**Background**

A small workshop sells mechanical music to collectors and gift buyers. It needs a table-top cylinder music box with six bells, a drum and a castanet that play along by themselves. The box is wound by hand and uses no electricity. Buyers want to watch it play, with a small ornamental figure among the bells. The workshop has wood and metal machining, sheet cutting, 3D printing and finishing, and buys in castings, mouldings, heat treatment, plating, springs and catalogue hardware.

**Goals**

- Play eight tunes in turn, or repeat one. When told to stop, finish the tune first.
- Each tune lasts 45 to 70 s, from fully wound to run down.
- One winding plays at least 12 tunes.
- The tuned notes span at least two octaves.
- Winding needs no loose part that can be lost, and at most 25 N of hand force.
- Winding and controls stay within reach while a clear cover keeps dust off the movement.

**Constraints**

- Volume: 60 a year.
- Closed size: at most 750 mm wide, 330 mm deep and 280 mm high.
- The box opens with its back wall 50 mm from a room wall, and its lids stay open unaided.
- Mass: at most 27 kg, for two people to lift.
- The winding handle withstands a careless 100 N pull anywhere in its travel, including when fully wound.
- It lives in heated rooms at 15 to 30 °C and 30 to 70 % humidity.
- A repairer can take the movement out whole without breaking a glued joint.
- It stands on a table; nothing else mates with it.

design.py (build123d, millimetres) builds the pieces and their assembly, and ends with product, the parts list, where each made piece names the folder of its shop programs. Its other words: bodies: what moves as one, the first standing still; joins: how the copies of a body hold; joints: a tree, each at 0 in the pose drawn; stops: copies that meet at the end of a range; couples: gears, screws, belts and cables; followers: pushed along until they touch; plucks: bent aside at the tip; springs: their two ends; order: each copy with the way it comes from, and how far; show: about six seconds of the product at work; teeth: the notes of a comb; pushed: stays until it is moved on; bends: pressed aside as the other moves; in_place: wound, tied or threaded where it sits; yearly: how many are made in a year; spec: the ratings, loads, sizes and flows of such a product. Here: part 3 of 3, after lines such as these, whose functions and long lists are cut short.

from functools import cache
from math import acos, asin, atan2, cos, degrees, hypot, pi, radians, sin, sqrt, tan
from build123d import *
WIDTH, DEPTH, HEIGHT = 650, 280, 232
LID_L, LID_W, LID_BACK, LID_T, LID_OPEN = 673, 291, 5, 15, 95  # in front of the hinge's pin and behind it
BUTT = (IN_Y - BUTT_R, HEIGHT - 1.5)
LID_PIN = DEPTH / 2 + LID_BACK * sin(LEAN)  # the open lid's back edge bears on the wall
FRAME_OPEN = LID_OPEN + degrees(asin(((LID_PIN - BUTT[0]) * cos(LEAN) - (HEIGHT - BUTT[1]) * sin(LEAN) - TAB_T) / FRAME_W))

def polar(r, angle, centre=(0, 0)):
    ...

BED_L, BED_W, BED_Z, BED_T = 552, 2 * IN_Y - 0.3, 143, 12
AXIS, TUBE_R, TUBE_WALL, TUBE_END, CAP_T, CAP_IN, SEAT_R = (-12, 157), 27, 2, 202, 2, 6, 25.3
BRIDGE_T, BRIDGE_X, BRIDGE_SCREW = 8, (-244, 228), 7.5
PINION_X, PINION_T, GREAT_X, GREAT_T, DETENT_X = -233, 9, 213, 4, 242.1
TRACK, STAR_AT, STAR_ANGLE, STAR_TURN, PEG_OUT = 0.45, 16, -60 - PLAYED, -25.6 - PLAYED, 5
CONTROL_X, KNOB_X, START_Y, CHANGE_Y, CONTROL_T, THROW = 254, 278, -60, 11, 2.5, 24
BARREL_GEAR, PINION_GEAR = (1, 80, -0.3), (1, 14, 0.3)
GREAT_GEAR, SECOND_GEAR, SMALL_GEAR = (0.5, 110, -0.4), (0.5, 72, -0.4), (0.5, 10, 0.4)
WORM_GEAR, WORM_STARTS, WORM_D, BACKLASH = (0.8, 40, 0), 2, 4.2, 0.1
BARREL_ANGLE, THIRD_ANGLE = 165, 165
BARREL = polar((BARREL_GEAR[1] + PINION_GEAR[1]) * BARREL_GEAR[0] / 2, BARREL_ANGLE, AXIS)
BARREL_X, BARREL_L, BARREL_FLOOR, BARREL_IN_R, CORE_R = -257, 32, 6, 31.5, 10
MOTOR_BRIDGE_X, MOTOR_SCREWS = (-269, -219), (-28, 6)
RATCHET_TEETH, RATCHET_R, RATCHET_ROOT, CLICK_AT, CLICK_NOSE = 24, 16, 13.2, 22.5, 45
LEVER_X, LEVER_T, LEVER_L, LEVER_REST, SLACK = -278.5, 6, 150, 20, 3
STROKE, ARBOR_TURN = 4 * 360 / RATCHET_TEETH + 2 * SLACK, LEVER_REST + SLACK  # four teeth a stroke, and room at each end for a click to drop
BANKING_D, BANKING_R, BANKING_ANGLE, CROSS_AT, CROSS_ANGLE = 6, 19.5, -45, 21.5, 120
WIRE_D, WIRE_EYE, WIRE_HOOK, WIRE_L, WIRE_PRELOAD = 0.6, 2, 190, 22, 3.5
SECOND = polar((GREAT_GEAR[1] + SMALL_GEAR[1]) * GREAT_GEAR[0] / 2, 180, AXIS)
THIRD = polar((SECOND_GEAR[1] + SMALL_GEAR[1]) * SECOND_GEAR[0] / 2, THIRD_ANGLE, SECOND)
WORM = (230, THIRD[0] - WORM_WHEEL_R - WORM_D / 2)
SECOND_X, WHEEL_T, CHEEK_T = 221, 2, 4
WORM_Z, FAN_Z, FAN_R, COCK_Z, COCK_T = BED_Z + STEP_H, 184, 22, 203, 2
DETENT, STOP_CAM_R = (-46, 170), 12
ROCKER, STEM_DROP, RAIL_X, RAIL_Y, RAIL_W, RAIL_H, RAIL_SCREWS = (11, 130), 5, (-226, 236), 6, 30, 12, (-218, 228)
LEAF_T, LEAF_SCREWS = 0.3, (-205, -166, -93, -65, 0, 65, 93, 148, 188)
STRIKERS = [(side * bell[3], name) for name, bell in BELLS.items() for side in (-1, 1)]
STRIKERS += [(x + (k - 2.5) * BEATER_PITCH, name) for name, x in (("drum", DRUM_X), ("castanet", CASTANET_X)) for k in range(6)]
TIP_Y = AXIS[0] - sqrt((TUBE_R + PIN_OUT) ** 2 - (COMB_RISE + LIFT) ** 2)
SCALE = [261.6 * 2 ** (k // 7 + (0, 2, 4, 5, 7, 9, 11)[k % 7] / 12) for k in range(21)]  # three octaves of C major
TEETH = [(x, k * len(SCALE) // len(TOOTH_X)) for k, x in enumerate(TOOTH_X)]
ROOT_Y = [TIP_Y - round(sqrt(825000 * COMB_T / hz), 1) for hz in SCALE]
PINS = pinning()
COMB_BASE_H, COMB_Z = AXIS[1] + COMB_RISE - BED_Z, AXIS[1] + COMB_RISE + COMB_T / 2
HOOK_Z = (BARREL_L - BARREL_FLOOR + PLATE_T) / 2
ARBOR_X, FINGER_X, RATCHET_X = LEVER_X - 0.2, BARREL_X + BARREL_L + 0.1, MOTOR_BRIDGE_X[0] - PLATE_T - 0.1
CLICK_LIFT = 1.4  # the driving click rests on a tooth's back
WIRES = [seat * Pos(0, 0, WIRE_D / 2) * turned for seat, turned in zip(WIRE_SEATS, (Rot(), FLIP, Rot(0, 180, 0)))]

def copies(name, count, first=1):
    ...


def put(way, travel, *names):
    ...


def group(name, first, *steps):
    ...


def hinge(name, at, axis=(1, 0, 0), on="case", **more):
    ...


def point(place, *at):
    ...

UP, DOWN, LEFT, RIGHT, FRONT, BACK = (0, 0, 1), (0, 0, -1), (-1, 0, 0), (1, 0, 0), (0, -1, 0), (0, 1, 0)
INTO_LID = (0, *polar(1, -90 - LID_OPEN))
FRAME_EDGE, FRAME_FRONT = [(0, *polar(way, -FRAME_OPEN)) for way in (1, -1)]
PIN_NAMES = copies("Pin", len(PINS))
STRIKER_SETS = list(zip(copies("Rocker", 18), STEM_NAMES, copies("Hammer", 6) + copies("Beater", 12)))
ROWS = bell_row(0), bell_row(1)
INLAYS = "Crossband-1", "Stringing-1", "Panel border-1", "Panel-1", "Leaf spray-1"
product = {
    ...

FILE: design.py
    "joins": [  # the shoulder screws and the bell nuts are also set with thread lock
        *[[a, b, "glue"] for a in ("Front wall-1", "Back wall-1") for b in ("End wall-1", "End wall-2", "Soundboard-1")],
        *[[foot, wall, "glue"] for foot, wall in zip(copies("Foot", 4), 2 * ["Front wall-1", "Back wall-1"])],
        *[[name, "Front wall-1", "glue"] for name in (*INLAYS, "Escutcheon-1")],
        ["Shelf-1", "Right partition-1", "glue"], ["Left partition-1", "Bedplate-1", "rests"], ["Right partition-1", "Bedplate-1", "rests"],
        ["Lid stringing-1", "Lid-1", "glue"], ["Glass-1", "Inner lid-1", "glue"], ["Lifting tab-1", "Inner lid-1", "glue"], ["Castanet face-1", "Castanet-1", "glue"],
        *[[name, "Cylinder-1", "press"] for name in ("Left cap-1", "Right cap-1", *PIN_NAMES)], ["Cement-1", "Cylinder-1", "glue"],  # the cement also anchors the pins
        *[[name, "Cylinder arbor-1", "press"] for name in ("Cylinder pinion-1", "Great wheel-1", "Stop cam-1")],
        *[[a + "-1", b + "-1", "press"] for a, b in (
            ("Cam peg", "Right cap"), ("Drive pin", "Great wheel"), ("Barrel cover", "Barrel"),
            ("Banking pin", "Click bridge"), ("Second wheel", "Second pinion"), ("Worm wheel", "Third pinion"))],
        ["Spring hook-1", "Barrel-1", "press"], ["Spring hook-2", "Barrel arbor-1", "press"], *[[name, "Drum shell-1", "solder"] for name in copies("Drum spacer", 2)],
        ["Comb-1", "Comb base-1", "solder"], ["Fan-1", "Worm-1", "solder"], ["Endstone-1", "Endstone plate-1", "glue"],
        *[[stem, end, "solder"] for rocker, stem, head in STRIKER_SETS for end in (rocker, head)],
        *[[lug, f"Drum hoop-{k + 1}", "solder"] for k, name in enumerate(("Front lug", "Back lug")) for lug in copies(name, 4)],
        *[[row[k], row[k + 1], "glue"] for row in ROWS for k in (6, 11)]],
    "joints": [
        hinge("lid", (0, LID_PIN, HEIGHT), range=[0, LID_OPEN], after={"inner lid": FRAME_OPEN}, holds_by="hand"),
        hinge("inner lid", (0, *BUTT), range=[0, FRAME_OPEN], holds_by="hand"),
        hinge("winding", (LEVER_X + LEVER_T / 2, *BARREL), range=[0, STROKE], holds_by="hand"),
        hinge("ratchet", (MOTOR_BRIDGE_X[0] + BRIDGE_T / 2, *BARREL)),  # the clicks turn it one way only, and the stopwork allows three turns against the barrel
        hinge("driving click", (RATCHET_X, *polar(CLICK_AT, LEVER_REST, BARREL)), on="winding", range=[CLICK_LIFT - 12, CLICK_LIFT]),
        hinge("holding click", (RATCHET_X, *polar(CLICK_AT, ARBOR_TURN + 180, BARREL)), range=[-12, 0]),
        hinge("barrel", (BARREL_X + BARREL_L / 2, *BARREL)),
        hinge("cross", (FINGER_X, *polar(CROSS_AT, CROSS_ANGLE + ARBOR_TURN, BARREL)), on="barrel"),
        hinge("cylinder", (0, *AXIS), LEFT),
        {"name": "shift", "type": "slide", "on": "cylinder", "moves": "shift", "at": (0, *AXIS), "axis": LEFT, "range": [0, 7 * TRACK]},
        hinge("star", (GREAT_X, *polar(STAR_AT, STAR_ANGLE, AXIS)), on="cylinder"),
        hinge("second", (SECOND_X, *SECOND)), hinge("third", (SECOND_X, *THIRD), LEFT), hinge("fan", (*WORM, FAN_Z), DOWN),
        hinge("detent", (DETENT_X, *DETENT), range=[-8.2, 0]),
        hinge("start", (CONTROL_X, START_Y, BED_Z), UP, range=[0, THROW], holds_by=["Friction washer-1", "Start lever-1"]),
        hinge("change", (CONTROL_X, CHANGE_Y, BED_Z), DOWN, range=[0, THROW], holds_by=["Friction washer-2", "Change lever-1"]),
        *[hinge(f"striker {k + 1}", (x, *ROCKER), range=[0, 8]) for k, (x, _) in enumerate(STRIKERS)]],
    "stops": [{"joint": joint, "at": at, "between": [a + "-1", b + "-1"]} for joint, at, a, b in (
        ("lid", 0, "Lid", "Back wall"), ("lid", LID_OPEN, "Lid", "Front wall"), ("inner lid", 0, "Lifting tab", "Lid"), ("inner lid", FRAME_OPEN, "Inner lid", "Ledge"),
        *[("winding", at, "Winding lever", "Banking pin") for at in (0, STROKE)], *[("start", at, "Start lever", "Shelf") for at in (0, THROW)],
        ("change", 0, "Change lever", "Stop screw"), ("change", THROW, "Change lever", "Shelf"))],
    "couples": [
        {"follows": "barrel", "drive": "cylinder", "ratio": PINION_GEAR[1] / BARREL_GEAR[1], "between": ["Barrel-1", "Cylinder pinion-1"]},
        {"follows": "second", "drive": "cylinder", "ratio": GREAT_GEAR[1] / SMALL_GEAR[1], "between": ["Second pinion-1", "Great wheel-1"]},
        {"follows": "third", "drive": "second", "ratio": SECOND_GEAR[1] / SMALL_GEAR[1], "between": ["Third pinion-1", "Second wheel-1"]},
        {"follows": "fan", "drive": "third", "ratio": WORM_GEAR[1] / WORM_STARTS, "between": ["Worm-1", "Worm wheel-1"]}],
    "followers": [
        {"joint": "driving click", "between": ["Click-1", "Ratchet-1"], "toward": 1},
        {"joint": "holding click", "between": ["Click-2", "Ratchet-1"], "toward": 1},
        {"joint": "cross", "between": ["Stop cross-1", "Stop finger-1"], "pushed": True},
        {"joint": "star", "between": ["Star wheel-1", "Change lever-1"], "pushed": True},
        {"joint": "shift", "between": ["Cam peg-1", "Star wheel-1"], "toward": -1},
        {"joint": "detent", "between": ["Stop detent-1", "Start lever-1", "Stop cam-1"], "toward": -1},
        *[{"joint": f"striker {k + 1}", "between": [f"Rocker-{k + 1}", *[n for n, p in zip(PIN_NAMES, PINS) if abs(p[0] - x) < 2], "Striker rail-1"], "toward": -1} for k, (x, _) in enumerate(STRIKERS)]],
    "plucks": [["Comb-1", "Cylinder-1"]],  # it is the cylinder's pins that lift the teeth
    "teeth": [{"note_hz": round(SCALE[note]), "root": (x, ROOT_Y[note], COMB_Z), "tip": (x, TIP_Y, COMB_Z)} for x, note in TEETH if x in dict(PINS)],  # those of the first air
    "bends": [["Wire spring-1", "Click-1"], ["Wire spring-2", "Click-2"], ["Wire spring-3", "Stop detent-1"], *[["Striker comb-1", name] for name in copies("Rocker", 18)]],
    "springs": [
        *[{"copy": f"Wire spring-{k + 1}", "from": [fixed, point(wire, 0, 0, 0)], "to": [moving, point(wire, -WIRE_L, WIRE_EYE, 0)]}
          for k, (wire, fixed, moving) in enumerate(zip(WIRES, ("winding", "case", "case"), ("driving click", "holding click", "detent")))],
        {"copy": "Return spring-1", "from": ["cylinder", (PINION_X + PINION_T, *AXIS)], "to": ["shift", (-TUBE_END - CAP_T, *AXIS)]},
        {"copy": "Mainspring-1", "from": ["ratchet", (BARREL_X + HOOK_Z, *polar(CORE_R, ARBOR_TURN, BARREL))], "to": ["barrel", (BARREL_X + HOOK_Z, *polar(BARREL_IN_R, ARBOR_TURN, BARREL))]}],
    "order": [
        {"put": ["Front wall-1"]}, put(FRONT, 5, *INLAYS[:3]), put(FRONT, 5, INLAYS[3]), put(FRONT, 5, INLAYS[4]), put(FRONT, 5, "Escutcheon-1"),
        put(BACK, 20, "Lock-1"), put(BACK, 15, *copies("Lock screw", 2)), put(BACK, 20, "Soundboard-1"), put(LEFT, 30, "End wall-1"), put(RIGHT, 30, "End wall-2"),
        put(BACK, 20, "Back wall-1"), put(DOWN, 10, *copies("Foot", 4)),
        group("movement", "Bedplate-1", put(UP, 12, "Stop screw-1"),
              group("strikers", "Striker rail-1",
                    *[group(f"striker {k + 1}", rocker, put(BACK, 10, stem), put(UP, 10, head)) for k, (rocker, stem, head) in enumerate(STRIKER_SETS)],
                    group("rod", "Pivot rod-1", *[put(RIGHT, 450, f"@striker {k + 1}") for k in sorted(range(18), key=STRIKERS.__getitem__)]), put(UP, 20, "@rod"),
                    put(UP, 20, "Striker comb-1"), put(UP, 10, *copies("Striker comb screw", len(LEAF_SCREWS)))),
              put(DOWN, 80, "@strikers"), put(DOWN, 25, *copies("Rail screw", 2)),
              group("cylinder", "Cylinder-1",
                    *[put((0, *polar(1, angle)), 4, *[n for n, p in zip(PIN_NAMES, PINS) if p[1] == angle]) for angle in sorted({p[1] for p in PINS})],
                    {"put": ["Cement-1"], "in_place": "poured"}, put(LEFT, 10, "Left cap-1"), put(RIGHT, 10, "Right cap-1"), put(RIGHT, 15, "Cam peg-1"),
                    put(RIGHT, 470, "Cylinder arbor-1"), put(LEFT, 45, "Return spring-1"), put(LEFT, 25, "Cylinder pinion-1"),
                    group("great wheel", "Great wheel-1", put(LEFT, 10, "Drive pin-1", "Star wheel-1"), put(LEFT, 15, "Pivot screw-1")), put(RIGHT, 50, "@great wheel"),
                    put(LEFT, 12, "Cylinder bridge-1"), put(RIGHT, 20, "Cylinder bridge-2"), put(RIGHT, 8, "Stop cam-1")),
              put(UP, 70, "@cylinder"), put(DOWN, 25, *copies("Bed screw", 4)),
              group("motor", "Barrel-1", put((0, *polar(-1, ARBOR_TURN)), 8, "Spring hook-1"),
                    group("arbor", "Barrel arbor-1", put((0, *polar(1, ARBOR_TURN)), 8, "Spring hook-2")), put(LEFT, 50, "@arbor"),
                    {"put": ["Mainspring-1"], "in_place": "wound"}, put(LEFT, 25, "Barrel cover-1"), put(RIGHT, 8, "Stop cross-1"), put(RIGHT, 12, "Click screw-3"), put(RIGHT, 16, "Stop finger-1"),
                    put(RIGHT, 12, "Barrel bridge-1"), put(LEFT, 18, "Click bridge-1"), put(LEFT, 18, "Banking pin-1", "Ratchet-1"), put(LEFT, 8, "Click-2"), put(LEFT, 12, "Click screw-2"),
                    put(LEFT, 8, "Wire spring-2"), put(LEFT, 8, "Spring screw-2"),
                    group("lever", "Winding lever-1", put(LEFT, 8, "Handle-1"), put(RIGHT, 12, "Handle screw-1", "Click-1"), put(RIGHT, 12, "Click screw-1"), put(RIGHT, 8, "Wire spring-1"), put(RIGHT, 8, "Spring screw-1")),
                    put(LEFT, 12, "@lever"), put(LEFT, 5, "Lever washer-1"), put(LEFT, 10, "Lever screw-1")),
              {"put": ["@motor"], "path": [(0, *polar(2.5, BARREL_ANGLE)), (0, 0, 70)]}, put(DOWN, 25, *copies("Bed screw", 4, 5)),
              group("governor", "Governor block-1", group("fan", "Worm-1", put(UP, 25, "Fan-1")), put(UP, 30, "@fan"),
                    group("third", "Third pinion-1", put(RIGHT, 15, "Worm wheel-1")), put(BACK, 20, "@third"),
                    group("second", "Second pinion-1", put(RIGHT, 25, "Second wheel-1")), put((0, *polar(1, THIRD_ANGLE + 180)), 20, "@second"),
                    put(LEFT, 8, "Governor cheek-1"), put(RIGHT, 8, "Governor cheek-2"), put(LEFT, 12, *copies("Cheek screw", 2)), put(RIGHT, 12, *copies("Cheek screw", 2, 3)),
                    put(UP, 65, "Cock-1"), put(FRONT, 10, *copies("Cock screw", 2)), put(UP, 5, "Endstone plate-1"), put(UP, 5, "Endstone-1", "Endstone screw-1")),
              {"put": ["@governor"], "path": [(0, -1.5, 0), (0, 0, 70)]}, put(DOWN, 25, *copies("Bed screw", 2, 9)),
              put(RIGHT, 6, "Wire spring-3"), put(RIGHT, 8, "Spring screw-3"), put(RIGHT, 8, "Stop detent-1"), put(RIGHT, 12, "Pivot screw-2"),
              put(RIGHT, 20, "Start lever-1"), put(BACK, 20, "Change lever-1"), put(UP, 8, *copies("Friction washer", 2)), put(UP, 12, *copies("Pivot screw", 2, 3)),
              group("comb", "Comb base-1", put(UP, 5, "Comb-1")), put(UP, 50, "@comb"), put(UP, 5, *copies("Comb washer", 6)), put(UP, 40, *copies("Comb screw", 6)),
              group("bells", "Figure-1", put(RIGHT, 230, "Bell rod-1"), *[put(way, 95, name) for way, row in zip((LEFT, RIGHT), ROWS) for name in row]),
              put(BACK, 80, "@bells"), put(DOWN, 25, "Bed screw-17"),
              group("drum", "Drum shell-1", put(LEFT, 8, "Drum spacer-1"), put(RIGHT, 8, "Drum spacer-2"),
                    *[step for k, (way, lug) in enumerate(((FRONT, "Front lug"), (BACK, "Back lug")), 1) for step in (
                        put(way, 5, f"Drum skin-{k}"), group(f"hoop {k}", f"Drum hoop-{k}", put(way, 10, *copies(lug, 4))), put(way, 12, f"@hoop {k}"))],
                    put(BACK, 40, *copies("Tension screw", 4)),
                    *[put(way, 25, f"{name}-{k}") for k, way in ((1, LEFT), (2, RIGHT)) for name in ("Drum post", "Drum screw")]),
              {"put": ["@drum"], "path": [(0, 1, 0), (0, 0, 120)]}, put(DOWN, 25, *copies("Bed screw", 4, 11)),
              group("castanet", "Castanet-1", put(FRONT, 5, "Castanet face-1"), put(BACK, 10, "Castanet post-1"), put(BACK, 25, "Castanet screw-1")),
              put(BACK, 70, "@castanet"), put(DOWN, 25, *copies("Bed screw", 2, 15))),
        put(UP, 150, "@movement"),
        *[put(way, 35, *copies(name, 2, first)) for way, first in ((FRONT, 1), (BACK, 3)) for name in ("Case washer", "Case screw")],
        put(UP, 100, "Left partition-1"), group("shelf", "Right partition-1", put(RIGHT, 10, "Shelf-1")), put(UP, 100, "@shelf"),
        put(UP, 30, *copies("Ledge", 2)), put(BACK, 20, *copies("Ledge screw", 4)),
        group("inner lid", "Inner lid-1", put((0, *polar(1, 90 - FRAME_OPEN)), 8, "Glass-1"), put(FRAME_FRONT, 30, "Lifting tab-1"),
              *[put(FRAME_EDGE, 10, f"Inner hinge box leaf-{k}", f"Inner hinge lid leaf-{k}") for k in (1, 2)], put(FRAME_EDGE, 10, *copies("Inner hinge screw", 4, 5))),
        put(FRONT, 30, "@inner lid"), put(FRONT, 12, *copies("Inner hinge screw", 4)),
        group("lid", "Lid-1", put(INTO_LID, 8, "Lid stringing-1", "Tune card-1", "Strike plate-1"), put(INTO_LID, 12, *copies("Card pin", 4), *copies("Strike screw", 4)),
              *[put(INTO_LID, 10, f"Lid hinge box leaf-{k}", f"Lid hinge lid leaf-{k}") for k in (1, 2)], put(INTO_LID, 14, *copies("Lid leaf screw", 6))),
        put(BACK, 30, "@lid"), put(UP, 18, *copies("Box leaf screw", 6))],
    "show": [{"move": {"winding": SLACK}, "seconds": 0.1}, {"move": {"winding": STROKE, "ratchet": STROKE - SLACK}, "seconds": 1},
             {"move": {"winding": STROKE - SLACK, "ratchet": STROKE - 2 * SLACK}, "seconds": 0.1}, {"move": {"winding": 0}, "seconds": 0.6},
             {"move": {"cylinder": 360}, "seconds": 6, "steady": True}],
    "spec": {"size": [LID_L, None, None], "grams": 24000, "loads": [{"joint": "winding", "newtons": 100}]},
}
